**Kick-off: amino acid analyser with autosampler**

A rental firm wants a bench analyser to lease to food, feed and hospital laboratories. Its units move every few weeks, are run by changing staff and come back with dried buffer in them. We plan 150 a year. This is a premium product: downtime costs the customer more than the purchase does.

**It has to**
- take at least 100 standard vials, 12 x 32 mm, keep them cool, inject up to 100 µl and pierce septa that need 30 N;
- separate on a bought cation-exchange column, 8 mm outside and 200 mm long, at up to 350 bar;
- deliver buffer at up to 8 ml/min and ninhydrin reagent at up to 1.5 ml/min, smoothly;
- run the colour reaction with a heater at up to 180 °C, and read at 440 and 570 nm;
- hold five 1 litre bottles and one 2 litre bottle, GL45, under nitrogen at 10 °C or below in a 25 °C room.

**Limits**
- At most 700 mm wide, 950 mm high when closed and 650 mm deep with plugs and hoses. A wash bottle may stand beside it.
- At most 90 kg with bottles empty. No single lift above 30 kg, for two people.
- 230 V, 550 W, IEC C14 inlet, IEC 61010-1.
- Nothing within reach above 70 °C.
- Any leak inside must stop the pumps. A broken 2 litre bottle must not reach the electrics.
- Customers change column, lamp and pump seals on the bench, with the instrument standing as installed.

**Interfaces:** 1/16 inch tube; 10-32 coned ports at high pressure, 1/4-28 flat-bottomed ports at low pressure; nine-pin serial.

Our shop cuts, folds, welds and coats sheet, mills and turns metals and plastics, and builds electronics. Suppliers offer castings, mouldings, extrusions, prints, springs, grinding, heat treatment, foam and glasswork.

**Design reasoning**

## What the brief fixes

A 3.175 mm plunger has 7.9 mm² of face, so 350 bar pushes it back with 277 N. The needle pushes with 30 N wherever it stands. The heaviest spill is 2 litres. The rest is heat, leaks and frequent moving.

## Design decisions

**1. Four units: two stacks under one cabinet.** One cabinet would be a single lift of about 70 kg. Four cases 310 wide in a row need 1,240 mm; a tower needs over 1.2 m. So a 420 high sampler stands at left, and two 210 high modules (gradient pump below, reaction module above) at right. The cooled bottle cabinet spans both.

**2. Bottles on top.** Liquid then reaches the pumps with a head, not a lift. The price is liquid above electrics. The deck over the cabinet's electrics has no hole, and the leads enter from below in a drip loop. A 22 mm curb makes the cabinet floor a basin: about 111,000 mm² free between the bottles x 22 = 2.4 litres.

**3. A needle on three axes, not a carousel.** One ring of 100 vials at 16 mm pitch is 509 mm across, too much beside the other units. Two racks of 5 x 12 hold 120 vials under travels of 180 x 220 x 60 mm, which also reach the injection port and wash well.

**4. Gantry on one Y rail.** A second rail at the right doesn't fit: over the last vials the needle head leaves under 16 mm to the cover, and a carriage is 27 wide. The bridge therefore overhangs: 30 N at 214 mm is 6.4 N m on the long size 12 carriage. An 8 mm aluminium beam on the left wall carries the rail, and two M6 stay rods take the moment to the floor.

**5. Two plungers on one camshaft.** A single plunger stops delivering while it sucks, and the detector sees that. Here an eccentric moves the delivery plunger 4 mm. A shaped cam moves the second one to fill the gaps. One turn gives 7.92 x 4 = 31.7 µl, so 316 rpm gives 10 ml/min. The reagent pump is the same drive at 63 rpm, 2 ml/min.

**6. Injection valve pressed by disc springs.** Six ports meet a lapped ceramic face. Springs press the rotor seal with 2 kN on a 43 mm² land: 46 MPa against 35 MPa of liquid. A 200 µl loop holds twice the largest injection.

**7. Most of our wetted pieces in PPSU.** It machines well, and salt buffers don't corrode it as they do stainless steel. The hoop stress at the pump head's plain plunger bore is about 37 MPa against PPSU's 70 MPa. At the seal seats it is higher, and a passage crossing the bore at least doubles it, to 74 MPa at every stroke. Pump head and purge body are therefore titanium, at more cost. For the pieces that stay PPSU, strength at the injection valve, creep and the reagent's solvents are the risk.

**8. Reactor in a cool guard.** An aluminium core carries the coil. Calcium silicate and PTFE caps surround it, and an aluminium guard with air holes stands outside. A back-pressure valve keeps the liquid from boiling; a relief valve opens at 35 bar if the coil blocks.

**9. Single-beam photometer.** A reference beam would double the optics. Instead the lamp has its own 12 V regulator, and a finned house behind a plastic spacer. The cell is 1 mm x 10 mm, 8 µl. Lamp drift remains visible.

**10. Thermoelectric cooling.** A compressor adds mass and dislikes transport. Cabinet walls and hood let in 2.1 W/K, so 10 °C in a 25 °C room needs 32 W, plus 2.5 W for the fan inside. Four modules between two finned sinks are expected to pump 38 W.

## Drives: needed against given

- **Y and X:** about 2 kg at 2 m/s² needs 4 N plus friction; the belts give 26 N (0.4 N m motor, 6.4 mm pulley radius, derated).
- **Needle:** 30 N; the Tr8 x 2 screw gives 60 N and holds without current.
- **Syringe:** the same screw slide. 60 mm of a 2.74 mm bore is 354 µl in 6,000 steps, 17 a microlitre.
- **Pump cams:** (277 + 47 N of spring) x 2 mm = 0.65 N m; motor and 3:1 belt give 0.8 N m.
- **Injection valve:** 2 kN x 0.2 x about 3 mm = 1.2 N m; the gearmotor gives 2 N m.

## Making 150 a year

- **Cases, trays, brackets:** laser-cut and folded sheet, 1.5 to 3 mm, with clinch nuts. No tooling, and a change costs only a new file. Case sheets are powder-coated; wet trays are stainless.
- **Blocks and round parts:** milled or turned from stock. The titanium ones are anodised, so that their threads don't gall. Most have features on few sides, and mating seal seats and dowel holes are cut in one set-up.
- **Camshaft:** 16MnCr5, case-hardened. Journals and eccentric are ground; the shaped cam is milled and polished.
- **Sinks:** sawn from finned extrusion, so the section is constant.
- **Key mats:** compression-moulded silicone. **Hood:** 5 mm acrylic, bent hot. **Exhaust duct:** nylon powder print. **Floor lining:** die-cut foam.
- **Bought:** motors, rails, seals, sapphire plungers, check valves, degasser, solenoid valves, supplies, displays, fans, lamp, hinges, bottles.

## Wires and tubes

Each unit has its own 24 V supply and the same controller board. In the three lower cases a folded shield parts the supply from the wet side. Ribbon cables on edge follow the gantry in two rolling loops. A stop line joins the three lower cases. Six liquid lines run down behind the module doors. Only two capillaries cross between the stacks, and both part at unions that can be reached with the covers on.

## Assembly and service

1. Press nuts, studs and standoffs into the sheets; fit feet, boards and supplies.
2. Build pump drives, wet bays and equipment trays aside, then set them into the modules.
3. Build the sampler's compartment, cooler, valve and syringe drive; add the gantry; fit front and cover.
4. Line the cabinet; fit cooler, drawer, gas parts and hood.
5. Stack the units, join the stop line and tubes, teach the needle positions, pressure-test.

With its door open, a module's front pulls off snap posts. Once its capillaries are undone at the union and the tee, the column slides out on its carrier; the lamp is unplugged and unscrewed behind the same opening. The pump head comes off forwards after its tubes and four screws.

## Check against the brief

- **Vials and injection:** met, 120 vials; 100 µl fits loop and syringe.
- **Septum, 30 N:** met by the drive. Needle buckling and bridge deflection at the far right are to be tested.
- **Column:** met; the carrier takes its 8 x 200 mm with both fittings on.
- **350 bar:** expected. Forces and torque suffice. Where a passage crosses the plunger bore the stress is at least 74 MPa: too much for PPSU, but about a tenth of the 800 MPa that the titanium bears. Head, purge valve, stator and threads are to be tested for strength, creep and reagent attack; this is the main weak spot.
- **Flow:** met, 10 and 2 ml/min. Smoothness to be tested.
- **Reaction at 180 °C:** missed at full flow. Heating 9.5 ml/min by 155 K takes about 100 W, and the heater gives 80 W; at lower flows, to be tested. The heater must give those 100 W plus the core's losses; module supply and total power have to be worked out again. **Two wavelengths:** provided; baseline drift to be tested.
- **Bottles at 10 °C:** about 8 °C expected, to be tested. **Vial cooling:** to be tested.
- **Size:** met. Width 635 mm, height about 862 mm, depth about 530 mm from latch knobs to cable loops, which leaves 120 mm for mains and serial plugs. The open hood rises to about 1.15 m.
- **Mass:** estimated at 68 to 75 kg. Heaviest lifts are about 25 kg. All to be weighed.
- **Power:** not shown. A 100 W heater, two coolers of 72 W, the lamp's 10 W and the cabinet's 150 W make 404 W, before the lower units' motors, fans and electronics and all supply losses. The full sum must be worked out before release, then measured against the 550 W; if it is over, heater and coolers must be held back in turn.
- **Touch temperature:** guard expected under 60 °C, to be tested. Missed at the drain hose: liquid leaves the reactor at up to 180 °C, and nothing cools it. A fan-cooled capillary must follow the reactor; its length, and how much it widens the peaks, have to be worked out. **IEC 61010-1:** to be tested.
- **Leaks stop the pumps:** partly missed. Nine sensors cover the three lower units, but the cabinet has only its basin and drain. A low ridge on its floor must part the bottles from condensate and drain, and a sensor on their side must join the stop line.
- **Broken 2 litre bottle:** met by volume, 2.4 litres; the basin's silicone joints are to be tested.
- **Service on the bench:** met for column, lamp and pump seals. The lamp has a plug on a short lead, behind the front opening; without that plug its lead would have to come off the controller, under the cover.
- **Nitrogen and interfaces:** met, with six gas lines, C14 inlets, both kinds of port, and serial sockets on the three lower cases.
- **Moves and dried buffer:** open. Nothing locks the gantry in transit, so a clip must hold it. A flushing block lets liquid pass behind the plunger seals; whether rinsing frees dried valves and seals is to be tested.
- **Cost:** not costed.

One more trade-off: the units rest on rubber feet and aren't bolted together, so the firm must unstack them for every move. A shove could slide the cabinet and its bottles off, so screwed plates must tie the units at the rear.

The model that follows still lacks the stronger heater, the cooled capillary, the cabinet's ridge and sensor, the gantry's clip, and the rear plates. Its release waits for them all.

design.py (build123d, millimetres) builds the pieces and their assembly, and ends with product, the parts list, where each made piece names the folder of its shop programs. Its other words: bodies: what moves as one, the first standing still; joins: how the copies of a body hold; joints: a tree, each at 0 in the pose drawn; stops: copies that meet at the end of a range; couples: gears, screws, belts and cables; followers: pushed along until they touch; springs: their two ends; cables: drawn only; order: each copy with the way it comes from, and how far; show: about six seconds of the product at work; beside: lies by the product; yearly: how many are made in a year; spec: the ratings, loads, sizes and flows of such a product; drives: what moves each axis; tools: tool points with their payload. Part 1 of 7:

FILE: design.py
"""Amino acid analyser: sampler at left, gradient pump and reaction module at right, reagent cabinet on top."""
import functools
import math
import re

from build123d import *


X, Y, Z = Vector(1, 0, 0), Vector(0, 1, 0), Vector(0, 0, 1)
CUT = Mode.SUBTRACT
LOW, HIGH = (Align.CENTER, Align.CENTER, Align.MIN), (Align.CENTER, Align.CENTER, Align.MAX)


def at(point, way=Z, x=None):
    """A place whose own z points along way."""
    return Plane(point, x_dir=x or (Y if abs(way.X) > 0.9 else X - way * way.X), z_dir=way).location


def grid(xs, ys, zs, way=Z):
    xs, ys, zs = [v if isinstance(v, (tuple, list, range)) else [v] for v in (xs, ys, zs)]
    return [at((x, y, z), way) for x in xs for y in ys for z in zs]


def both(half, middle=0):
    return (middle - half, middle + half)


def row(count, pitch, middle=0):
    return [middle + (k - (count - 1) / 2) * pitch for k in range(count)]


def ring(count, radius, z, first=0, way=Z):
    return [Rot(0, 0, first + 360 * k / count) * at((radius, 0, z), way) for k in range(count)]


def within(frames, places):
    frames, places = [v if isinstance(v, list) else [v] for v in (frames, places)]
    return [frame * place for frame in frames for place in places]


def lifted(places, height):
    return within(places, Pos(0, 0, height))


def turned_over(places, depth=0):
    return within(places, at((0, 0, -depth), -Z))


HERE = [Pos()]

# ---------------------------------------------------------------- threads
M3_FREE, M4_FREE = 3.4, 4.5
M3_HEAD, M4_HEAD = 6.2, 7.6
UNF10, UNF14 = 4.826, 6.35  # 10-32 UNF coned and 1/4-28 UNF flat-bottomed ports for 1/16 inch tube
UNF516 = 7.938  # 5/16-24 UNF
PITCH = {3: 0.5, 4: 0.7, 5: 0.8, 6: 1, 10: 1, 14: 1, 20: 1.5, UNF10: 0.794, UNF14: 0.907, UNF516: 1.058, 8: 2, 45: 4}
PORT_DEEP, PORT_GRIP, PASSAGE = 6, 5, 1.5
CONE_THREAD, CONE_GRIP, CONE_TOP, CONE_D, CONE_ANGLE = 5, 4.2, 6.3, 3.4, 40  # the 10-32 port's seat, which closes the fitting's nose on the tube
TUBE_SEAT, FINE_PASSAGE = (1.65, 1), 1.2  # below the cone the tube's end stands in a pilot
CONE_SLOPE = math.tan(math.radians(CONE_ANGLE / 2))
CONE_END = CONE_TOP + (CONE_D - TUBE_SEAT[0]) / 2 / CONE_SLOPE
TIGHT, SLIDING, LEAD_IN = -0.02, 0.03, 0.4  # reamed holes against their dowel, and the chamfer at a mouth
CLINCH_HOLE, CLINCH_M4_HOLE = 4.2, 5.4  # for self-clinching nuts and standoffs


def floor_of(d, depth):
    """How deep the core hole of a blind thread goes."""
    return depth + 2.5 * PITCH[d]


# ---------------------------------------------------------------- cases
T, T2, T3 = 1.5, 2, 3  # sheet thicknesses
WIDE, DEEP, MODULE_H, SAMPLER_H, STACK_GAP = 310, 450, 210, 420, 10
FOOT_H, FOOT_SEAT, SKIRT, FRONT_D, SEAM, CORNER_GAP = 10, 2.8, 3, 23, 0.3, 0.2
FLOOR, REAR = FOOT_H + T, DEEP - T
SIDE_H, COVER_LOW, COVER_SCREW_Z = 30, 24, 32
SAMPLER, PUMP, REACTOR = Pos(), Pos(WIDE + STACK_GAP, 0, 0), Pos(WIDE + STACK_GAP, 0, MODULE_H)
MODULES, CASES = [PUMP, REACTOR], [SAMPLER, PUMP, REACTOR]
FEET = grid(both(135, WIDE / 2), (75, 420), FOOT_H, -Z)


def side_screws(ys, z):
    return grid(0, ys, z, -X) + grid(WIDE, ys, z, X)


COVER_Y, COVER_RAISE = (80, 245, 410), 150  # the sampler's cover is so much shorter beside the modules, and its chassis higher
COVER_SCREWS = side_screws(COVER_Y, COVER_SCREW_Z)
SAMPLER_COVER_SCREWS = COVER_SCREWS[:3] + grid(WIDE, COVER_Y, COVER_SCREW_Z + COVER_RAISE, X)
FLOOR_VENTS = grid(row(9, 10, 150), 60, FLOOR)
REED_SIZE, REED_OFFSET = (12, 34, 6), 6  # a magnet faces one blade of its reed switch, not the contact
LINK_Y, LINK_Z = 38, (160, 50)  # two short capillaries cross the gap between the stacks, from the pump and to the column; they are pushed through from a module's front
MODULE_LINKS, MODULE_OUTLET = grid(0, LINK_Y, LINK_Z, -X), Pos(204, 250, FLOOR)  # drain or exhaust leaves through the floor

# Rear wall and electrics, the same in all three cases
INLET, INLET_CUT = at((35, DEEP, 75), Y), (27.5, 47.5)  # IEC C14 with switch and fuse
SERIAL, SERIAL_CUT = at((30, DEEP, 150), Y), (19.5, 11.4)  # nine-pin D-sub
SERIAL_SCREWS = grid(both(12.5), 0, 1)
CASE_FAN, FAN_SIDE, FAN_T = at((90, REAR, 160), -Y), 60, 25
FAN_SCREWS = grid(both(25), both(25), FAN_T)
STOP_SOCKET, STOP_SOCKET_L, STOP_PLUG_L, GROMMET_HOLE = at((95, DEEP, 110), Y), 16, 34, 12  # M8, four pins: the stop line joins the three units
EARTH = at((65, REAR, 35), -Y)


def cover_earth(height):
    return at((14, 438, height - T), -Z, Y)


SHIELD_X, SHIELD_Y, SHIELD_TOP, SHIELD_FOOT = both(106, 190), (345, 400), 84, 20  # the supply hangs 10 above the floor, behind a wall and under a roof that keep it from the wet side
SHIELD_SCREWS = grid(both(60, sum(SHIELD_X) / 2), SHIELD_Y[0] + 12, FOOT_H, -Z)
SUPPLY, SUPPLY_SIZE = at((sum(SHIELD_X) / 2, SHIELD_Y[0] + T, 49), Y), (194, 55, 26)
SUPPLY_SCREWS = grid(both(75), 0, -T, -Z)
PCB_T, PCB_LIFT, PCB_HOLE = 1.6, 8, 3.2
CONTROLLER, CONTROLLER_SIZE = at((215, DEEP - PCB_LIFT, 152), -Y), (160, 100)
CONTROLLER_HOLES = grid(both(75), both(45), PCB_T)
DRIVERS, DRIVER_SIZE = grid((245, 135), DEEP - PCB_LIFT, 60, -Y), (100, 70)
DRIVER_HOLES = grid(both(45), both(30), PCB_T)
CONTROLLER_SOCKETS = {**{f"out {k + 1}": (-62 + 11 * k, 42) for k in range(7)}, "heater": (20, 42), "cut-out": (34, 42), "cooler": (57, 42), "power": (60, -41), "driver 1": (40, -42), "driver 2": (22, -42),
                      "keys": (-4, -42), "display": (-30, -42), "serial": (-60, -42), "temperature 1": (-70, 28), "temperature 2": (-70, 17), "leak": (-70, 6), "leak 2": (-56, 4), "lamp": (26, 8), "pressure": (-69, -5), "amplifier": (-68, -16),
                      "stop": (-32, -22), "leak 3": (-2, -22), "guard": (12, -22)}
DRIVER_SOCKETS = {**{f"motor {k + 1}": (x, 28) for k, x in enumerate(row(3, 27))}, **{f"sensor {k + 1}": (x, -28) for k, x in enumerate(row(3, 16, 14))}, "bus": (-28, -28)}
KEY_SOCKETS, SOFT_SOCKETS, AMPLIFIER_SOCKETS = {"keys": (34, -19), "soft keys": (76, -28)}, {"soft keys": (0, -3)}, {"440 nm": (4, 24), "570 nm": (10, 12), "controller": (-5, -24)}

# Key panels. Their frames lie on the back of the front sheet, with z toward the user.
PANEL_T, MAT_T, KEY_OUT, KEY_PLAY, KEY_PITCH = 2, 4.5, 6, 0.6, 18.5
KEYS = ([(0, -k * KEY_PITCH, 17, 5) for k in range(4)]  # x, y, width, height
        + [(22, -3 * KEY_PITCH, 12, 5), (46, -3 * KEY_PITCH, 12, 5)]
        + [(22, -19, 11, 5), (46, -19, 11, 5), (34, -6, 5, 11), (34, -32, 5, 11)]
        + [(66 + i * KEY_PITCH, -k * KEY_PITCH, 12, 12) for i in range(3) for k in range(4)])
SOFT_KEYS = [(x, 0, 19, 5.5) for x in row(5, 25)]
KEY_FIELD, SOFT_FIELD = ((-12, 112), (-64, 9)), (both(64), (-11, 5))
KEY_POSTS = [Pos(x, y, T) for x, y in [(16, 0), (16, -42), (54, -37), (93.5, -9), (93.5, -46)]]
SOFT_POSTS = grid(both(37.5), -6, T)
KEY_WEB, KEY_WEB_T, SWITCH_ROOM = 1.6, 0.5, 2.6  # the web, at about 2.3 N a millimetre, lets a key sink onto its switch, which is 2.5 high
BEZEL = (both(78), (-7, 96))
SCREEN, SCREEN_SIZE, SCREEN_FRAME, SCREEN_BOARD, SCREEN_LIFT = Pos(0, 46, 0), (116, 66), (126, 74, 10), (140, 82), 12  # the frame lies behind the sheet, which leaves 9 round each standoff
SCREEN_POSTS = within(SCREEN, grid(both(66.5), both(37.5), T))
SAMPLER_KEYS, SAMPLER_SOFT = at((188, T, 398), -Y), at((90, T, 322), -Y)
MODULE_KEYS, MODULE_SOFT = at((42, T, 90.5), -Y), at((92, T, 111), -Y)
KEY_FRAMES = [SAMPLER_KEYS, *within(MODULES, MODULE_KEYS)]
SOFT_FRAMES = [SAMPLER_SOFT, *within(MODULES, MODULE_SOFT)]
SAMPLER_PANEL, MODULE_PANEL = ((2, 308), (301, 418)), ((2, 187), (16, 207))

# Module front, wet bay and door
FRONT_W, DOOR_X, DOOR_OUT, DOOR_BACK, BAY_Y = 189, 191, 12, 17, 48
FRONT_POSTS, POST_L, SNAP_HOLE = grid((10, 179), 0, (45, 196), -Y), 22, 4  # with the door open the front pulls off its snap posts, and column, trap and lamp are changed through the opening behind it
FRONT_MAGNET, FRONT_MAGNET_SIZE = at((12, T, 120), Y), (8, 8)  # a reed switch on the chassis stops pump, heaters and lamp while the front is off
FRONT_REED = at((FRONT_MAGNET.position.X, POST_L, FRONT_MAGNET.position.Z - REED_OFFSET), -Y)
HINGE_AT, HINGE_R, HINGE_LEAF, HINGE_Z, KNUCKLES = (WIDE - 2, 20), 2.5, 18, (30, 186), 11
HINGE_STUDS = grid(WIDE - T, 32, row(3, 60, 108), -X)
DOOR_OPEN = 138  # the door's flange meets the cover
BAY_SCREWS = grid((210, 290), 34, FOOT_H, -Z)
BAY_TIES = grid((210, 265), 58, MODULE_H)  # the cover holds the bay's top
PAN_SIZE, PAN_FLOOR, PAN_WALL, PAN_SPOUT = (110, 29, 9), 4, 2, 34  # a pan lies under each group of wet joints, and spills forward if it fills
BAY_PAN, PAN_SENSOR, PAN_SENSOR_SIZE = Pos(250, 32, FLOOR + T), Pos(47, 4, PAN_FLOOR), (both(4), both(7), (0, 4))
DRIVE_PAN = Pos(250, 65, FLOOR)  # behind the bay's wall, under the rear fittings and the housing's weep holes
BAY_GROMMET, SMALL_HOLE = at((297, BAY_Y, 29), -Y), 6
HEAD_X, HEAD_Z = 243, 83
PURGE, PURGE_D, PURGE_L, KNOB_D = at((HEAD_X, BAY_Y, 163), -Y), 35, 35, 25
PURGE_NECK, PURGE_SEAT, PURGE_BORE, PURGE_GRIP, SENSOR_GRIP = (14, 12), 9, 5.8, 16, 12
PURGE_PORTS = [at(way * PURGE_D / 2 + Z * z, way) for way, z in ((Y, 6), (-X, PURGE_SEAT + 1), (X, 6))]  # pump, waste above the seat, system
PURGE_SCREWS, SENSOR_PORT = ring(2, 12.5, -T, 45, -Z), at((0, 0, -PURGE_NECK[1]), -Z)
SENSOR_FLOOR, PURGE_GROOVE = floor_of(6, SENSOR_GRIP + 0.5), both(0.75, PURGE_SEAT + 3.75 - PURGE_L)
STRIP, STRIP_SIZE = at((292, BAY_Y, 76), -Y), (13, 78, 18)
STRIP_PORTS = grid(0, (30, 15.5, 1.5, -12, -31.5), STRIP_SIZE[2])
STRIP_SCREWS = grid(-11, (-20, 35), -T, -Z)
CLAMP, CLAMP_SIZE, CLAMP_GAP = at((274, BAY_Y, 198), -Y), (48, 10, 36), (19, 5)
CLAMP_SCREWS = grid(both(18.5), 0, CLAMP_SIZE[2] + T3)
UNION = at((292, BAY_Y, 139), -Y)
UNION_PORTS = [Pos(0, 0, 6), at((0, 0, -14), -Z)]

# Pump drive. Its frame lies on the housing's front face, between the plungers.
DRIVE = Pos(HEAD_X, BAY_Y + T, HEAD_Z)
DRIVES = within(MODULES, DRIVE)
HEAD_SIZE, HEAD_T, FLUSH_T, PLUNGER_D, PLUNGER_X = (55, 44), 24, 12, 3.175, (11, -11)
HEAD_SCREWS = grid(both(21.5), 4.5 - HEAD_T - FLUSH_T, both(13), -Y)
PORT_Y = -FLUSH_T - HEAD_T / 2
CHECK_VALVES = OUTLET_CHECK, INLET_CHECK = [at((PLUNGER_X[0], PORT_Y, s * HEAD_SIZE[1] / 2), Z * s) for s in (1, -1)]
HEAD_PORTS = [at((PLUNGER_X[1], PORT_Y, HEAD_SIZE[1] / 2)), at((-HEAD_SIZE[0] / 2, PORT_Y, 0), -X)]
FLUSH_PORTS = [at((x, -FLUSH_T / 2, s * HEAD_SIZE[1] / 2), Z * s) for x in PLUNGER_X for s in (1, -1)]
SEAL_SIZE, OUTLET_CHECK_H, INLET_CHECK_H, CHECK_GRIP = (7, 3), 14, 17, 12.7
BACK_UP_T = 1.5  # a ring in the same seat, close on the plunger, keeps each high-pressure seal from creeping into the flushing block's bore
HOUSING, CAM_Y, CAM_ROOM, BEARING_X = (both(32), (0, 98), both(30)), 70, 42, 22
CAM_D, CAM_W, CAM_THROW, ROLLER_D, ROLLER_W, FORK_W, ROD_D, ROD_L, ROD_PIN = 26, 6, 2, 16, 5, 6.8, 18, 32, 25
END_FLOAT, TENSION = 0.2, 3  # of the camshaft; how far a motor slides to tighten its belt


def delivery_lift(turn):
    """How far the delivery plunger's roller stands from the camshaft's axis: its cam is an eccentric."""
    a = math.radians(turn)
    return CAM_THROW * math.sin(a) + math.sqrt(((CAM_D + ROLLER_D) / 2) ** 2 - (CAM_THROW * math.cos(a)) ** 2)


def damping_lift(turn):
    """The damping plunger takes up what the delivery plunger gives beyond the mean, and delivers alone while that one sucks: the flow is even."""
    turn = (turn + 90) % 360 - 90
    return 2 * delivery_lift(0) + 2 * CAM_THROW * turn / 360 - delivery_lift(min(turn, 90))


def damping_cam(count):
    """The cam's outline: the path of the roller's centre, less the roller's radius."""
    centre = lambda turn: Vector(-math.cos(math.radians(turn)), math.sin(math.radians(turn))) * damping_lift(turn)
    turns = [360 * k / count for k in range(count)]
    return [centre(turn) + (centre(turn + 0.1) - centre(turn - 0.1)).normalized().cross(Z) * (ROLLER_D / 2) for turn in turns]


ROD_Y = CAM_Y - delivery_lift(0) - ROD_PIN
RODS = grid(PLUNGER_X, ROD_Y, 0, Y)
RETAINER_T, BUSH_Y = 2.5, (24, 44)
HOUSING_WEEPS, WEEP_D = grid(PLUNGER_X, 7, HOUSING[2][0], -Z), 4  # what passes a flushing seal drips out of the spring's chamber into a pan, short of bush and cam
SPRING_L = round(ROD_Y - 2 - RETAINER_T, 2)
ROD_KEYS, ROD_KEYWAY = grid(PLUNGER_X, sum(BUSH_Y) / 2, HOUSING[2][1]), (3.1, 9, 2.5)  # a pin in a keyway keeps each rod from turning
ROD_KEYWAY_Z = round(sum(BUSH_Y) / 2 - ROD_Y)
HEAD_DOWELS, HEAD_DOWEL_IN, HEAD_DOWEL_L = grid(0, 0, (15, -13), -Y), 10, 36  # they stand out further than the plungers, and let the blocks on one way only
CAM = at((0, CAM_Y, 0), X)
COVER_T, SHAFT_Z = 6, (-46.5, 56)
BEARING_COVER = at((HOUSING[0][0] - COVER_T, CAM_Y, 0), -X)
BEARING_COVER_SCREWS = ring(4, 25.5, 0, 45)
INDEX_SENSOR, INDEX_D, INDEX_T = Pos(0, -21, 0), 30, 1
SPIGOT_D, SPIGOT_L, SPIGOT_FLAT, SPIGOT_PLAY = 7, 0.9, 2.4, 0.05  # a flat clocks the index disc to the cams, and tightening its screw takes up the play always the same way
PUMP_TEETH, PUMP_BELT_W, PUMP_CENTRES = (60, 20), 10, 58.6  # GT2 belt of 100 teeth
PUMP_MOTOR = at((HOUSING[0][1], CAM_Y + PUMP_CENTRES, 0), X)
PUMP_MOTOR_SCREWS = grid(both(23.57), both(23.57), T3)  # NEMA 23
PLATE_SCREWS = grid(HOUSING[0][1] + T3, (16, 40), both(20), X)
PLATE_FEET, PLATE_ARCH = grid(17, (48, 140), FOOT_H - HEAD_Z, -Z), (36, 14)  # the plate's front stands clear of the pan
PULLEY_X = HOUSING[0][1] + T3 + 1

# Equipment trays of the two modules
TRAY, TRAY_LIFT = ((8, 188), (45, 335)), 12
TRAY_Z = FOOT_H + TRAY_LIFT + T
TRAY_POSTS = grid((17, 177), (100, 314), TRAY_Z)
TRAY_CORNERS = [Pos(TRAY[0][i] + T * (1 - 2 * i), TRAY[1][j] + T * (1 - 2 * j), TRAY_Z) * Rot(0, 0, 90 * k) for k, (i, j) in enumerate([(0, 0), (1, 0), (1, 1), (0, 1)])]  # sealed, so that a leak stands at the sensor
DEGASSER, DEGASSER_SIZE = Pos(72, 255, TRAY_Z), (80, 100, 70)
DEGASSER_SCREWS = grid(both(30), both(40), -T, -Z)
DEGASSER_PORTS = grid(row(4, 18), -DEGASSER_SIZE[1] / 2, (55, 25), -Y)
VACUUM_PUMP, PAIR_SCREWS = Pos(158, 250, TRAY_Z), grid(0, both(10), -T, -Z)
GRADIENT, GRADIENT_SIZE = Pos(72, 120, TRAY_Z), (76, 34, 37)
GRADIENT_GRIP, GALLERY_Z, GALLERY_D = 20, 8, 2.2  # the gallery holds 0.2 ml, and empties from its middle
RING_ROOM, NOSE_SEAT, NECK_SEAT = 1.2, (5.2, 2), 14  # O-rings of 1.5 cord seal each valve's nose and neck
GRADIENT_FLOOR = floor_of(10, GRADIENT_GRIP + 0.5)
GRADIENT_VALVES = grid(row(4, 18), 0, GRADIENT_SIZE[2])
GRADIENT_PORTS = [*grid(row(4, 18), GRADIENT_SIZE[1] / 2, GRADIENT_SIZE[2] - GRADIENT_FLOOR + 1.25, Y), at((0, GRADIENT_SIZE[1] / 2, GALLERY_Z), Y)]
GALLERY_ENDS = [at((s * GRADIENT_SIZE[0] / 2, 0, GALLERY_Z), X * s) for s in (-1, 1)]
GRADIENT_SCREWS = grid(both(18), -11, -T, -Z)
MIXER, MIXER_D, MIXER_H, MIXER_LID_H, WELL = Pos(152, 165, TRAY_Z), 44, 20, 14, (12, 3.5)  # the well holds 0.35 ml beside its bar
WELL_ROOF = 15  # the lid's plug reaches down to here
WELL_FLOOR = WELL_ROOF - WELL[1]
MIXER_PORTS = [at(way * MIXER_D / 2 + Z * z, way) for way, z in ((-X, WELL_FLOOR + 1), (-Y, WELL_ROOF - 0.5))]  # in at the floor, out under the roof, so that no air stays
MIXER_SCREWS, MIXER_FEET = ring(3, 17.5, MIXER_H + MIXER_LID_H + 2, 105), grid(0, both(10), -T, -Z)
PRECOLUMN, CLIPS = Pos(100, 62, TRAY_Z), grid(both(30), 0, 0)
CLIP_SCREW = Pos(0, 10, T2)
OVEN_XY, OVEN_SIZE, COLUMN_D, COLUMN_END, COLUMN_NUT = (60, 180), (60, 160, 19), 8, 100, 19.7
COLUMN_UNION, UNION_FEET = at((46, 64, 55), X), grid(36, both(5.5, 64), TRAY_Z + T)  # behind the front opening, with the tee: both are undone to draw the column out
HEATER, CORE_D, CORE_H, CAP_D, CAP_T, COIL_D = Pos(144, 285, TRAY_Z), 40, 70, 64, 8, 34
CORE_SCREWS, COIL_EXITS = grid(0, both(12), 0), grid(both(22), 0, 0)
CORE_BORES = [(0, 8, 60), (10, 3, 30), (-10, 4, 20)]  # x, diameter and length of heater, sensor and fuse
GUARD_SIDE, GUARD_WALL, GUARD_H, GUARD_AIR = 80, 2, 100, 8  # with the core at 180 C the guard stays under 60 C; air enters at its foot and leaves by the lid
GUARD_POSTS, GUARD_VENTS = [Pos(s * 31, -s * 31, 0) for s in (-1, 1)], [at((x, s * GUARD_SIDE / 2, 7), Y * s) for x in both(15) for s in (-1, 1)]
OPTICS_LIFT, OPTICS_SIZE, BEAM_Z = 30, (36, 120, 32), 18
OPTICS = Pos(144, 157, TRAY_Z + OPTICS_LIFT)
LAMP_FINS, FIN_T, FIN_PITCH, FIN_D, LAMP_CORE_D, LAMP_BREAK = 7, 2, 7, 64, 32, 6  # the lamp's 10 W leave by the fins, 28 K warm; less than 1 W crosses the plastic spacer
LAMP_HOUSE_L = FIN_T + (LAMP_FINS - 1) * FIN_PITCH
LAMP_SEAT, LAMP_SCREWS, LAMP_GRIP = Pos(0, 0, LAMP_BREAK + LAMP_HOUSE_L), grid(both(12.5), 0, LAMP_BREAK + LAMP_HOUSE_L), 18
CELL_Y, CELL_SIZE, MIRROR_Y, MIRROR_D, LENS_Y, LENS_D = -15, (18, 24, 24), 32, 20, (-35, 5), 12
OPTIC_MOUTHS = [at((0, -OPTICS_SIZE[1] / 2, BEAM_Z), -Y), at((0, OPTICS_SIZE[1] / 2, BEAM_Z), Y), at((OPTICS_SIZE[0] / 2, MIRROR_Y, BEAM_Z), X)]
OPTICS_FEET, OPTICS_LID_SCREWS = grid(both(12), both(45), 0, -Z), grid(both(13), -42, OPTICS_SIZE[2] + T)
CELL_PORTS, CELL_BORE, CELL_RISER = grid(0, both(4.1), CELL_SIZE[2]), 1, 0.6  # a light path of 10 mm holds 8 microlitres
CELL_THREAD, GASKET_FREE, GASKET_T, QUARTZ = 4.75, 0.3, 0.26, (5, 2)  # a hollow screw clamps each window on a gasket, and squeezes that
CELL_FLOOR = floor_of(UNF14, CELL_THREAD)
AMPLIFIER, AMPLIFIER_SIZE, AMPLIFIER_LIFT = Pos(0, 28, OPTICS_SIZE[2] + T + 5), (36, 60), 5
AMPLIFIER_HOLES = [Pos(-13, 25, PCB_T), Pos(13, -25, PCB_T)]
FLUSH_VALVE, TEE, LEAK_SENSOR = Pos(112, 132, TRAY_Z), Pos(88, 64, TRAY_Z), Pos(176, 222, TRAY_Z)
FLUSH_VALVE_PORTS, TEE_PORTS = [Pos(-5, -13.5, 26), Pos(5, -13.5, 26), Pos(0, 13.5, 26)], ring(3, 5, 23, 90)
BACK_PRESSURE, BACK_PRESSURE_PORTS = Pos(112, 190, TRAY_Z), grid(0, both(13.5), 26)
LINE_RELIEF = Pos(174, 135, TRAY_Z)  # between tee and coil: a blocked coil sends the flow to the drain
ONE_SCREW = [at((0, 0, -T), -Z)]

# Thermoelectric cooler. Its frame lies on the sink's top face
SINK, SINK_L, SINK_WALL, PELTIER, PELTIER_T = 60, 150, 10, 40, 4
PELTIERS, COLD_SCREWS, SINK_FEET = grid(0, both(25), 0), grid(both(25), both(55), 0), grid(both(25), both(55), -SINK, -Z)
SINK_FAN, GUARD_T = at((0, SINK_L / 2, -SINK / 2), Y), 1.5
FUSE_SIZE, PLATE_FUSE, FIN_COVER_T = (both(7), both(1.5), (0, 3)), Pos(17, 0, PELTIER_T - 3), 0.5  # one fuse lies on the sink; where the modules also heat, a second lies on the plate
OVEN = Pos(*OVEN_XY, TRAY_Z + SINK)
OVEN_TOP, OVEN_GAP = PELTIER_T + OVEN_SIZE[2], 0.3  # the lid stands so far off the carrier, and so squeezes the column
COLUMN_CARRIER_W, CHANNEL_Z, CHANNEL_PLAY = 36, 11, 0.15  # the column lies in a carrier that slides out to the front; two pairs of magnets draw it home and onto the block
OVEN_MAGNETS, OVEN_MAGNET, MAGNET_SUNK = grid(0, both(40), CHANNEL_Z), (10, 2), 0.05
RETURN_X, RETURN_W = -14.5, 2  # the inlet capillary runs to the column's far end in a groove, and is warmed on its way
GRIP_Y, GRIP_Z, GRIP_SCREWS = (-138, -OVEN_SIZE[1] / 2), (2, 29.5), grid(both(13), -OVEN_SIZE[1] / 2 - 8, CHANNEL_Z + 4.5, -Y)
JACKET_SIZE, JACKET_WALL = (82, 256, 40), 9
OVEN_LID_SCREWS = grid(both(9), both(60), OVEN_TOP + T3)
OVEN_SENSOR = at((24, -OVEN_SIZE[1] / 2, CHANNEL_Z), -Y)
COLUMN_PORTS = [at((0, s * COLUMN_END, OVEN_TOP - COLUMN_D / 2), Y * s) for s in (-1, 1)]

# ---------------------------------------------------------------- sampler
WINDOW, PANE_T, HANDLE_W, HANDLE_T = ((77, 292), (120, 272)), 4, 13, 10
WINDOW_MAGNETS = grid((85, 284), PANE_T, (145, 247), Y) + grid(both(98, sum(WINDOW[0]) / 2)[::-1], PANE_T, sum(WINDOW[1]) / 2, Y)  # four hold it; either way up, one of the other two tells the reed switch that it is in
REED, REED_NOTCH = WINDOW_MAGNETS[-1] * Pos(0, REED_OFFSET, T2), 26  # no steel lies between magnet and switch
FRONT_PLUGS = grid((224.5, 250.5), 0, 34, -Y)
FRONT_SCREWS = side_screws(13, COVER_SCREW_Z)
HATCH, HATCH_LAP = ((50, 150), (105, 275)), 14  # the syringe is changed through the left side
HATCH_SCREWS = grid(-T, sum(HATCH[0]) / 2, (HATCH[1][0] - HATCH_LAP / 2, HATCH[1][1] + HATCH_LAP / 2), -X)
WALL_X, WALL_TOP, BACK_Y, BACK_Z, DECK_Z, LINING_T = (76, 304), 290, 351, (95, 272), 110, 10
WALL_POSTS = grid((86, 294), 0, 305, -Y)
WALL_FEET = [grid(x, (110, 320), FOOT_H, -Z) for x in (90, 291)]
WALL_SCREWS = [grid(x, (60, 300), 99, way) + grid(x, BACK_Y + 12, (125, 255), way) for x, way in zip(WALL_X, (-X, X))]
WASTE_XY = (121, 312)  # the wash and waste tubes pass deck and floor here, well before the mains side
WALL_HOLES, WALL_HOLE = grid((120, 265), BACK_Y, 135, -Y) + grid(WALL_X[0], 30, 160, -X) + grid(*WASTE_XY, DECK_Z) + grid(WALL_X[1] - T2, LINK_Y, (LINK_Z[0], MODULE_H + LINK_Z[1]), -X), 16  # for tubes and wires
SYRINGE_PAN, SYRINGE_PAN_SIZE, SYRINGE_PAN_SENSOR = Pos(40, 114, FLOOR), (68, 64, 9), Pos(-24, 20, PAN_FLOOR)
UNION_X, UNION_Y, UNION_Z, UNION_WIDTH = 290.5, (18, 38), 206, (9, 47)  # behind the window's right edge the capillaries to pump and column part at two unions
WALL_UNIONS, UNION_BRACKET_SCREWS = grid(UNION_X, UNION_Y, UNION_Z), grid(WALL_X[1] - T2 - T, UNION_Y, UNION_Z - 30, -X)
UNION_PAN_SIZE, UNION_PAN_SENSOR = (20, 44, 9), Pos(0, 10, PAN_FLOOR)
UNION_PAN = Pos(WALL_X[1] - T2 - UNION_PAN_SIZE[0] / 2, 31, 136)
SAMPLER_LINKS = [at((WIDE - T, LINK_Y, LINK_Z[0]), X), at((WIDE, LINK_Y, MODULE_H + LINK_Z[1]), X)]
SPACER_H = 40
TRAY_COOLER = Pos(193, 165, FLOOR + SPACER_H + SINK)
COLD_TRAY, COLD_T, COLD_RIM = (both(93), (-125, 127)), 10, 2
RACK_SIZE, VIAL_D, VIAL_PITCH, VIAL_ROWS = (85, 211, 26), 12.2, (16, 17), (5, 12)  # for vials 12 x 32
RACK_POCKETS, RACK_PLAY, RACK_R = grid(both(44.5), -9.5, PELTIER_T + COLD_T), 0.2, 3.5  # each rack drops into a pocket of its own, with so much play a side
RACKS = within(TRAY_COOLER, RACK_POCKETS)
GUTTER_X, GUTTER_Y, GUTTER_W, GUTTER_DEEP = 72, (-108, 88), 7, 3  # condensate runs to a nipple and out through the floor; the screw heads in the pockets are potted with silicone
TRAY_DRAIN = at((GUTTER_X, GUTTER_Y[1], PELTIER_T), -Z)
FLOOR_GROMMETS = [Pos(*tuple((TRAY_COOLER * TRAY_DRAIN).position)[:2], FLOOR), Pos(*WASTE_XY, FLOOR)]
DUCT_Y, DUCT_TOP, DUCT_WALL, DUCT_FLOOR = (104, 170), -4, 2, -SPACER_H - SINK  # the sink's air comes in through the floor in front, and is led out through it behind
DUCT_SCREWS, DUCT_GRILLE = grid(both(41), sum(DUCT_Y) / 2, DUCT_FLOOR - T, -Z), grid(row(7, 8.5), sum(DUCT_Y) / 2, DUCT_FLOOR)
SINK_VENTS, VALVE_PAN = grid(row(8, 10, 235), 60, FLOOR), Pos(213, 309, DECK_Z + LINING_T)
RACK_SCREWS, RACK_GRIP, RACK_SLOTS_X = grid(both(24), -RACK_SIZE[1] / 2 - 1, 17, -Y), (62, 46, 11), (-38, -28.5)  # the grip's width at root and tip, and its reach; the screws lie under it
TRAY_SENSOR = at((85, COLD_TRAY[1][1], PELTIER_T + 8), Y)
NEEDLE_X, NEEDLE_Y, NEEDLE_OUT, Y_OVER = 150, 275, 52, 3  # parked over the injection port, so far short of the rear buffer
PORT_BLOCK, PORT_SIZE, WASH_X = Pos(NEEDLE_X, NEEDLE_Y, TRAY_COOLER.position.Z + PELTIER_T + COLD_T + COLD_RIM), ((-48, 16), (-10, 12), (0, 22)), -20
PORT_SCREWS, PORT_OUTLET = grid((-42, 10), 0, 18), at((0, PORT_SIZE[1][1], 4), Y)
WASH_TOWER, WASH_H, WEIR_DEEP, WASH_WELL = (-36, -14), 37.5, 2, (3, 34.5)  # the blind well fills 31 up the needle with 0.2 ml, and overflows into the waste well beside it
WASTE_X, WASTE_WELL = -29, (7, 32)
WASH_OUTLET = at((WASTE_X, PORT_SIZE[1][1], 7), Y)
NEEDLE_PORT, NEEDLE_GLAND = Pos(0, 0, PORT_SIZE[2][1]), (3.8, 1.9)  # the gland squeezes an O-ring onto the needle

# Injection valve. Its frame lies on the compartment's rear wall, turned so that the weep hole between two screws is lowest
VALVE, VALVE_D, VALVE_L, STATOR_L, ROTOR_D, STEM_D, PORT_CIRCLE, PORT_TILT = at((215, BACK_Y, 160), -Y) * Rot(0, 0, 30), 48, 39.8, 17, 24, 10, 5.5, 30
VALVE_FLOOR, SEAL_Z, FACE_Z = 5, 37, 39.5  # a shim on the floor, chosen at assembly, sets the springs to 2 kN; a tenth of a millimetre changes that by 65 N
VALVE_STACK = (5.5, 14.1, 23.1, 34)  # disc springs, thrust bearing, rotor flange, rotor seal; the springs are drawn as one ring
LAND_D, LAND_H = 8.5, 0.3  # 2 kN on the land's 43 mm2 seals 350 bar; on wet lapped ceramic, at a friction of 0.2, it turns with 1.2 N m
STATOR_PORTS = within(ring(6, PORT_CIRCLE / 2, FACE_Z), Rot(0, PORT_TILT, 0) * Pos(0, 0, 16))
STATOR_SCREWS, VALVE_SCREWS, SEAL_PINS = ring(6, 18, VALVE_L + 6, 30), ring(4, 20.6, -T2 - 3, 45, -Z), grid(both(8), 0, SEAL_Z - 0.5)
FACE_PINS = grid(0, both(8), VALVE_L, -Z)
VALVE_TURN, STOP_DEEP, STOP_D, STOP_TIP = 60, 7, 3, 9.6  # a pin in the body stops the rotor's notch at load and at inject; without the stator the springs lift the rotor 2.8, and the notch's floor stays 0.6 clear
VALVE_STOP = Rot(0, 0, 90 + VALVE_TURN / 2) * at((VALVE_D / 2, 0, VALVE_STACK[3] - STOP_D / 2 - 0.6), X)
VALVE_WEEP = Rot(0, 0, 240) * at((VALVE_D / 2, 0, SEAL_Z - 1.5), X)  # what passes the rotor seal drips into the pan
ROTOR_GROOVE, ROTOR_GROOVE_D = both(1, VALVE_STACK[2] + 2), 21.7  # an O-ring 21.5 x 1.5 keeps it from bearing, springs and gearbox
LOOP, LOOP_R, LOOP_TURNS, LOOP_PITCH = at((266, 316, 168), -Y), 20, 6.5, 2  # the sample loop, 200 ul of 1/16 inch PEEK tube with a bore of 0.5, is coiled beside the valve

# Belt axes. Their frames lie on the beam's face at mid-travel: x along the rail, y toward the belt
BEAM_T, RAIL_H, BLOCK_L, SADDLE_T, BELT_Y, BELT_Z, BELT_W, SMALL_TEETH = 8, 13, 45.4, 10, 32, 12.5, 6, 20
SADDLE_TOP, SADDLE_FACE = RAIL_H + SADDLE_T, BELT_Y - SMALL_TEETH / math.pi - 0.38
Y_TRAVEL, X_TRAVEL, Z_TRAVEL, X_MIDDLE, RAIL_X = 220, 180, 60, 182, 58
BRIDGE_Y = NEEDLE_Y + NEEDLE_OUT + BEAM_T + SADDLE_TOP
Y_AXIS = at((RAIL_X, BRIDGE_Y + BEAM_T / 2 + Y_OVER - Y_TRAVEL / 2, WALL_TOP + BEAM_T), Z, Y)
X_EDGE = -19
X_AXIS = at((X_MIDDLE, BRIDGE_Y, WALL_TOP + BEAM_T + SADDLE_TOP - X_EDGE), -Y)
AXES = [Y_AXIS, X_AXIS]
SADDLES = [Y_AXIS * Pos(Y_TRAVEL / 2 - Y_OVER, 0, 0), X_AXIS * Pos(NEEDLE_X - X_MIDDLE, 0, 0)]
TRAVELS, MOTOR_X, IDLER_X, RAIL_HOLES = (Y_TRAVEL, X_TRAVEL), (168, -152), (-152, 117), (11, 9)
AXIS_MOTORS = [Pos(x, BELT_Y, -BEAM_T) for x in MOTOR_X]
AXIS_IDLERS = [Pos(x, BELT_Y, 0) for x in IDLER_X]
AXIS_SENSORS = [Pos(s * (travel / 2 + 35), 20.5, 0) * Rot(0, 0, 90 * s) for s, travel in zip((1, -1), TRAVELS)]
BUFFER_D, STOP_BUSH_D, AXIS_STOP_H, SLIDE_STOP_H = 9, 6, 12, 8  # a carriage meets the rubber, and 1.5 further at most the steel bush in it; its end cap is 5 long
AXIS_BUFFERS = [grid(both((travel + BLOCK_L + BUFFER_D) / 2), 0, 0) for travel in TRAVELS]
AXIS_RAIL_SCREWS = [grid(row(count, 25), 0, 3.5) for count in RAIL_HOLES]
MOTOR_HOLES, PILOT_D = grid(both(15.5), both(15.5), 0), 22.1  # NEMA 17
SENSOR_SCREWS = grid(both(9.5), 0, 3)
SADDLE_SCREWS, RIDER_SCREWS = grid(both(10), both(10), RAIL_H + 5), grid(0, both(8), RAIL_H + 5, -Z)
RIDER_DOWELS, CARRIAGE_W = grid(0, (0, 20), SADDLE_TOP), 27  # two dowels square the rider to its saddle, and a shoulder the saddle to the carriage's datum side
BELT_SCREWS = [at((s * 4.5, SADDLE_FACE + 4, BELT_Z + s * 6.5), Y) for s in (-1, 1)]
BEAM_SCREWS = grid(row(4, 93), -10, -4.5)
STAYS, STAY_L = grid(12, (205, 350), 0), 300  # threaded rods level the Y beam and take the bridge's moment
STAY_NUTS = [within(STAYS, at((0, 0, z), way)) for z, way in ((FOOT_H, -Z), (FLOOR, Z), (WALL_TOP, -Z), (WALL_TOP + BEAM_T, Z))]

# Screw slides of needle and syringe. Their frames lie on the plate's face, at the raised carriage
SLIDES = [Pos(NEEDLE_X, NEEDLE_Y + NEEDLE_OUT, X_AXIS.position.Z - 60), Pos(40, 150, 115)]
SLIDE_W, SLIDE_Z, SCREW_Y, SHELF_Z, CARRIER_Z, SLIDE_BLOCK_L, SLIDE_RAIL_H = 22, (-84, 85), -23, (25, 33), (9, 16), 28.9, 10
SLIDE_RAIL = at((0, 0, -Z_TRAVEL / 2), -Y, Z)
SLIDE_RAIL_SCREWS = within(SLIDE_RAIL, grid(row(4, 20), 0, 3))
SLIDE_BUFFERS = within(SLIDE_RAIL, grid(both((Z_TRAVEL + SLIDE_BLOCK_L + BUFFER_D) / 2), 0, 0))
SLIDE_MOTOR, SLIDE_SENSOR = at((0, SCREW_Y, SHELF_Z[1]), -Z), at((SLIDE_W / 2, BEAM_T / 2, 12.5), X, Z)
SLIDE_MOUNTS, SHELF_SCREWS = grid(0, BEAM_T, both(8, 60), Y), grid(both(6), 4.5, 29, Y)
CARRIER_SCREWS, NUT_SCREWS = grid(both(7.5), -15.5, both(5), -Y), grid(both(8), SCREW_Y, CARRIER_Z[1] + 3.5)
SLIDE_FINGER = ((-17, -5), 100)  # carries the needle head's cable clamp
BRACKET_HOLE = at((10, BEAM_T + T3, 92), Y)  # the wires pass here
GUIDE_SCREWS, TOOL_SEAT = grid(both(6.5), BEAM_T / 2, SLIDE_Z[0] - T, -Z), Pos(0, -NEEDLE_OUT, CARRIER_Z[1])
STRIPPER_Z = -112  # 5 above the vials' caps
NEEDLE_L, NEEDLE_D, SYRINGE_BORE = 104, 1.2, 2.74
BRACKET_TOP, DOSING_Z = 114, 132
BRACKET_FEET, DOSING_SCREWS = grid(both(18), 26, FOOT_H - SLIDES[1].position.Z, -Z), grid(both(23), -15, BRACKET_TOP + 3)
DOSING_PORTS = [at((s * 15, -NEEDLE_OUT, DOSING_Z), X * s) for s in (-1, 1)]

# The gantry's ribbon cables stand on edge and so carry themselves. One loop rolls from a trough to the bridge, the other from the bridge to the head
LOOP_X, LOOP_Z, CABLE_CLAMP_H, CLAMP_HEIGHTS = (291, 240), 396, 3, (21, 15)
TROUGH, TROUGH_SCREWS = (both(15, LOOP_X[0]), (125, REAR)), grid(both(7, LOOP_X[0] - 2), DEEP, LOOP_Z - 20, Y)
WIDE_CLAMPS = [Pos(LOOP_X[0] - 2, 415, LOOP_Z), Pos(LOOP_X[1], BRIDGE_Y + BEAM_T / 2, LOOP_Z)]
WIDE_CLAMP_SCREWS, HEAD_CLAMP_SCREW = grid(both(8), 0, CABLE_CLAMP_H), Pos(11, 0, CABLE_CLAMP_H)
HEAD_CLAMP = at((sum(SLIDE_FINGER[0]) / 2, BEAM_T / 2 - HEAD_CLAMP_SCREW.position.X, SLIDE_FINGER[1]), Z, Y)
BRIDGE_CLAMP = at((185, BRIDGE_Y + BEAM_T / 2 - HEAD_CLAMP_SCREW.position.X, X_AXIS.position.Z + BELT_Y + 8), Z, Y)

# ---------------------------------------------------------------- cabinet: its frame lies under the middle of the plinth's front edge
CABINET = Pos(WIDE + STACK_GAP / 2, 0, SAMPLER_H + FOOT_H)
HALF, PLINTH_H, FOAM_T, FLOOR_FOAM_T, LINER_Y = 313, 70, 25, 15, 331
INNER, SHELL_Y, WELL_Y, BOTTLE_Z = HALF - 2 * T - FOAM_T, LINER_Y + FOAM_T + T, 28, 2 * T + 3 * FLOOR_FOAM_T
HOOD_T, HOOD_H, HOOD_R, SLOPE, SEAL_T, REAR_H, SILL_H, HOOD_OPEN = 5, 330, 17, 16, 10, 402, 93, 70


def roof(y, below=0):
    """The height of the hood's roof at y, or of a plane so far below it."""
    return HOOD_H + y * math.tan(math.radians(SLOPE)) - below / math.cos(math.radians(SLOPE))


PIVOT_Y = 345
PIVOT = Pos(0, PIVOT_Y, roof(PIVOT_Y, HOOD_T / 2)) * Rot(SLOPE, 0, 0)
HOOD_SCREWS = [grid(s * 270, (-40, -100), HOOD_T / 2) for s in (-1, 1)]
STAY_SCREWS = [grid(s * (INNER - 3), (285, 312), 372, X * -s) for s in (-1, 1)]
HINGE_BLOCK = ((275, 322), (362, 382))
LATCHES, LATCH_HOLE, SQUEEZE = grid(both(157), 0, 109, -Y), 16.2, 1  # the latched hood presses its seals in by SQUEEZE
LATCH_KNOBS = [LATCHES[0] * Rot(0, 0, 180), LATCHES[1]]  # their wings point outward
SILL_RAMP, TONGUE_L = (2, 12), 31  # the tongues ride down a ramp of under 10 degrees on the back of the sill
CABINET_FEET = grid(both(292), (60, 410), 0, -Z)
PLINTH_SCREWS = grid(-HALF, (70, 230, 400), 11, -X) + grid(HALF, (70, 230, 400), 11, X)
SHELL_SCREWS, SILL_SCREWS = grid(both(300), (50, 300), PLINTH_H - T, -Z), grid(row(3, 180), 21.5, PLINTH_H - T, -Z)
RECESS, RECESS_H = (207, 292), 61
RECESS_SCREWS = grid(both(25, 250), 39, 0, -Z)
OUTLET = at((241, WELL_Y - T, 45), -Y)
OUTLET_PORTS, OUTLET_SCREWS = grid(row(3, 15), both(8), 12), grid(both(27), 0, 3)
DRAIN, DRAIN_L = Pos(0, 318, BOTTLE_Z), 52  # its flange is bedded in silicone; a key in its mouth draws it into an elbow, whose hose runs off between the stacks
DRAIN_ELBOW, ELBOW_H, ELBOW_BARB = DRAIN * Pos(0, 0, -BOTTLE_Z), 9.5, at((0, 20, -6.5), Y)  # lower than the feet
TUBE_WAY = (200, 112)  # the floor is open right of and before this corner
TUBE_DROP, CURB_H = (277, 92), 22  # a curb closes that corner round the tubes, so that the floor holds a spilt bottle until the drain has taken it
COLD_GAP = 6  # between the cold liner and the plinth
MANIFOLD, MANIFOLD_SIZE = at((5, LINER_Y - T, 354), -Y), (148, 30, 20)
MANIFOLD_PORTS, MANIFOLD_SCREWS = grid(row(6, 18), 0, MANIFOLD_SIZE[2]), grid(both(66), 9, MANIFOLD_SIZE[2])
MANIFOLD_INLET = at((-MANIFOLD_SIZE[0] / 2, 0, 6), -X)
GAS_HOLE, REGULATOR = at((-100, SHELL_Y, 354), Y), at((-170, SHELL_Y, 300), Y)
REGULATOR_SCREWS, REGULATOR_PORTS = grid(0, both(26), 3), [at((-34, 0, 22), -X), at((10, -34, 22), -Y)]
RELIEF_PORT = at((11, 18, 22), Y)  # on the outlet side; at 0.35 bar the base of the large bottle bears 7 MPa
GUIDE_W = 16
GUIDES = [(176, at((170, LINER_Y - T, 354), -Y)), (70, at((268, LINER_Y - T, 308), -Y, Z)),
          (208, at((INNER, 208, 262), -X)), (156, at((INNER, 92, 174), -X, Z))]  # length and place
# Hood and walls let in 2.1 W/K. Four modules at 3 A, between sinks of 0.10 and 0.20 K/W, pump 38 W: 8 C in a room at 25 C
CABINET_COOLER = at((-63, SHELL_Y - T + PELTIER_T, 137), -Y, Z)  # its fans stand behind the gap between two bottles
COLD_SINK = at((CABINET_COOLER.position.X, LINER_Y - T, CABINET_COOLER.position.Z), Y, -Z)
WALL_PELTIERS, WALL_FUSES, COLD_BLOCK_SCREWS, COLD_BLOCK_SIZE = grid(0, row(4, 56), 0), grid(0, both(56), 0), grid(both(25), both(56), 0), (60, 210)
COMB_W, COMB_BASE, COMB_FIN, COMB_FINS = 127, 7, 1.6, sorted(row(8, 6) + [s * (29 + 6.7 * k) for s in (-1, 1) for k in range(6)])  # two wider channels take the screws' heads
HOT_COMB, COLD_COMB, COMB_COVER_L = (300, 53), (240, 38), 240  # length and depth; a fan blows into the middle of each, and the air leaves at both ends
COMB_FANS = [at((0, 0, -depth - T), -Z) for _, depth in (HOT_COMB, COLD_COMB)]
COMB_FEET, COMB_GAP = grid(both(25), both(135), -COMB_BASE, -Z), PELTIER_T - T  # the hot sink hangs on the shell
LARGE_FAN, LARGE_FAN_SCREWS = 120, grid(both(52.5), both(52.5), FAN_T)
COLD_SENSOR, FAN_HOLE = at((150, LINER_Y, 100), Y), at((110, SHELL_Y, 140), Y)  # the sensor's tip stands in the cooled air
# Inlet, supply and controller come out at the rear on a drawer, and the deck over them has no hole
DRAWER_X, DRAWER_Y, DRAWER_Z, DRAWER_PANEL, DRAWER_WAY = both(222), (338, DEEP + T), 4, (both(240), (9, 66)), (both(223.5), (0, 58))
DRAWER_SCREWS, DRAWER_VENTS = grid(both(232), DRAWER_Y[1], (20, 48), Y), grid(row(24, 10, -25), DRAWER_Y[1], 36, Y)
CABINET_SUPPLY, CABINET_BOARD = Pos(-85, 380, DRAWER_Z + T), Pos(100, 391, DRAWER_Z + PCB_LIFT) * Rot(0, 0, 180)
CABINET_INLET, CABINET_EARTH, PLINTH_EARTH = at((-190, DRAWER_Y[1], 36), Y, Z), Pos(-208, 350, DRAWER_Z + T), at((-275, REAR, 25), -Y)
GLAND, GLAND_THREAD, GLAND_L, GLAND_WAYS = at((200, DRAWER_Y[1], 36), Y), 20, (-10, 24), grid(row(3, 3.2), both(1.6), 0)  # the leads reach it from below, by a loop that sheds drips and lets the drawer out
SMALL_BOTTLE, LARGE_BOTTLE = (101, 150, 222), (136, 160, 250)  # diameter, shoulder and mouth; GL45 necks
BOTTLES = [Pos(x, y, BOTTLE_Z) for x, y in [(-214, 101), (-216, 205), (-114, 205), (-12, 205), (90, 205)]]
NINHYDRIN, WASH_BOTTLE = Pos(190, 115, BOTTLE_Z), Pos(810, 450, 0)
MOUTHS = [*within(CABINET, lifted(BOTTLES, SMALL_BOTTLE[2]) + lifted(NINHYDRIN, LARGE_BOTTLE[2])), *lifted(WASH_BOTTLE, SMALL_BOTTLE[2])]
STOPPER_D, STOPPER_H, STOPPER_RIM = 33, 36, 4
STOPPER_PORTS, STOPPER_VENT = grid(both(6), 0, STOPPER_H), Pos(0, -6, STOPPER_H)
STOPPER_TAPS = [at(way * (STOPPER_D / 2) + Z * 20, way, x) for way, x in ((-X, -Y), (X, Y), (-Y, -Z))]  # gas and liquid stand open, the vent shut
TAP_GRIP, TAP_L = 6, 13


# ---------------------------------------------------------------- features
def block(xs, ys, zs, mode=Mode.ADD):
    with Locations((min(xs), min(ys), min(zs))):
        Box(*[abs(b - a) for a, b in (xs, ys, zs)], align=Align.MIN, mode=mode)


def rod(places, d, length, start=0):
    with Locations(*lifted(places, start)):
        Cylinder(d / 2, length, align=LOW)

def drill(places, d, depth, start=0):
    """Holes that begin start below each place."""
    with Locations(*lifted(places, -start)):
        Cylinder(d / 2, depth, align=HIGH, mode=CUT)


def tap(places, d, depth, start=0):
    """Blind threads, with the drill's run-out below them."""
    drill(places, d, depth, start)
    drill(places, round(d - PITCH[d], 1), floor_of(d, depth), start)


def port(places, d, reach, bore=PASSAGE):
    tap(places, d, PORT_DEEP)
    drill(places, bore, reach)


def coned_port(places, reach, bore=FINE_PASSAGE):
    """A 10-32 port: thread, cone, pilot for the tube, and passage."""
    drill(places, UNF10, CONE_THREAD)
    drill(places, round(UNF10 - PITCH[UNF10], 1), CONE_TOP)
    with Locations(*lifted(places, -CONE_END)):
        Cone(TUBE_SEAT[0] / 2, CONE_D / 2, CONE_END - CONE_TOP, align=LOW, mode=CUT)
    drill(places, TUBE_SEAT[0], CONE_END + TUBE_SEAT[1])
    drill(places, bore, reach)


def seat(places, d, depth):
    """Holes with a lead-in."""
    drill(places, d, depth)
    with Locations(*lifted(places, -LEAD_IN)):
        Cone(d / 2, d / 2 + LEAD_IN, LEAD_IN, align=LOW, mode=CUT)


def counterbore(places, d, head, depth, above):
    drill(places, d, depth)
    drill(places, head, above, -above)


def outline(plane, points):
    """A polygon; a third number rounds that corner."""
    with BuildSketch(plane) as sketch:
        Polygon(*[p[:2] for p in points], align=None)
        for u, v, radius in [p for p in points if len(p) > 2]:
            fillet(sketch.vertices().sort_by_distance((u, v, 0))[0], radius)
    return sketch.sketch


def rounded(us, vs, radius):
    return [(u, v, radius)[:3 if radius else 2] for u, v in [(us[0], vs[0]), (us[1], vs[0]), (us[1], vs[1]), (us[0], vs[1])]]


def prism(axis, span, points, mode=Mode.ADD):
    """An outline on the two other axes, drawn out along this one."""
    way = {"x": X, "y": Y, "z": Z}[axis]
    plane = Plane(way * min(span), x_dir=Y if axis == "x" else X, z_dir=-Y if axis == "y" else way)
    extrude(outline(plane, points), abs(span[1] - span[0]), dir=way, mode=mode)


def pad(places, size, radius, span, mode=Mode.ADD):
    """Rounded rectangles, slots or discs, between two heights over each place."""
    w, h = size
    with BuildSketch() as shape:
        if 2 * radius < min(size):
            RectangleRounded(w, h, radius)
        elif w == h:
            Circle(w / 2)
        else:
            SlotOverall(max(size), min(size), rotation=90 * (h > w))
    extrude([place * shape.face() for place in lifted(places, min(span))], abs(span[1] - span[0]), mode=mode)


def opening(places, size, radius, depth):
    pad(places, size, radius, (-depth, 0), CUT)


def slots(places, d, depth):
    """Holes drawn out along x, in which a motor slides."""
    opening(places, (d + TENSION, d), d / 2, depth)


def spin(points, mode=Mode.ADD):
    """Revolves an outline of radii and heights about z."""
    revolve(outline(Plane.XZ, points), Axis.Z, mode=mode)


def hexagon(across, span):
    with BuildSketch(Plane.XY.offset(span[0])) as shape:
        RegularPolygon(across / 2, 6, major_radius=False)
    extrude(shape.sketch, span[1] - span[0])


def sector(radius, angles, span, mode=Mode.ADD):
    with Locations(Pos(0, 0, span[0]) * Rot(0, 0, angles[0])):
        Cylinder(radius, span[1] - span[0], angles[1] - angles[0], align=None, mode=mode)


def fold(axis, span, points, t, radius=None):
    """A bent strip. The points run along the face that is outside at the first bend."""
    path = [Vector(p) for p in points]
    ways = [(b - a).normalized() for a, b in zip(path, path[1:])]
    side = math.copysign(1, ways[0].cross(ways[1]).Z)
    near, far = [], []
    for p, a, b in zip(path, ways[:1] + ways, ways + ways[-1:]):
        q, turn = p + Z.cross(a + b) * (side * t / (1 + a.dot(b))), a.cross(b).Z * side
        radii = [((radius or t) + t,), (radius or t,)][::1 if turn > 0 else -1] if abs(turn) > 1e-6 else [(), ()]
        near.append((p.X, p.Y, *radii[0]))
        far.append((q.X, q.Y, *radii[1]))
    prism(axis, span, near + far[::-1])


def tray(room, base, flanges, t):
    """A folded tray that fills room. base names the flat side, such as "-z"; flanges gives each folded side its height, or height and span."""
    end = lambda side: ("xyz".index(side[1]), room["xyz".index(side[1])][side[0] == "+"], -1 if side[0] == "+" else 1)
    n, face, up = end(base)
    flat = [(lo + 2 * t * ("-" + a in flanges), hi - 2 * t * ("+" + a in flanges)) for a, (lo, hi) in zip("xyz", room)]
    flat[n] = (face, face + up * t)
    block(*flat)
    for side, size in flanges.items():
        (m, edge, inward), (height, span) = end(side), size if isinstance(size, tuple) else (size, None)
        k = 3 - m - n
        bend = [(edge + inward * 3 * t, face), (edge, face), (edge, face + up * height)]
        fold("xyz"[k], span or flat[k], [p[::1 if m < n else -1] for p in bend], t)
        if not span:  # the flanges close the corners, but for a seam
            short = [(t + CORNER_GAP) * (m > k and s + "xyz"[k] in flanges) for s in "-+"]
            wall = {m: (edge, edge + inward * t), n: (face + up * 2 * t, face + up * height), k: (room[k][0] + short[0], room[k][1] - short[1])}
            block(wall[0], wall[1], wall[2])


# ---------------------------------------------------------------- cases and panels
def rear_wall_and_floor(drivers, cover_screws):
    opening([INLET], INLET_CUT, 1, T)
    opening([SERIAL], SERIAL_CUT, 2, T)
    drill(within(SERIAL, SERIAL_SCREWS), 3.2, T, 1)
    drill(within(CASE_FAN, FAN_SCREWS), M3_FREE, T, FAN_T)
    for y in row(7, 7):
        opening([CASE_FAN * Pos(0, y, 0)], (2 * round(math.sqrt(27 ** 2 - y * y)), 4), 2, T)
    drill([STOP_SOCKET], 10.2, T)
    drill([EARTH], 4, T)
    drill(within(CONTROLLER, CONTROLLER_HOLES) + within(drivers, DRIVER_HOLES), CLINCH_HOLE, PCB_LIFT, PCB_T)
    drill(SHIELD_SCREWS, M3_FREE, T)
    drill(turned_over(FEET, T), CLINCH_HOLE, T)
    drill(cover_screws, CLINCH_HOLE, T, T)
    opening(FLOOR_VENTS, (4, 40), 2, T)
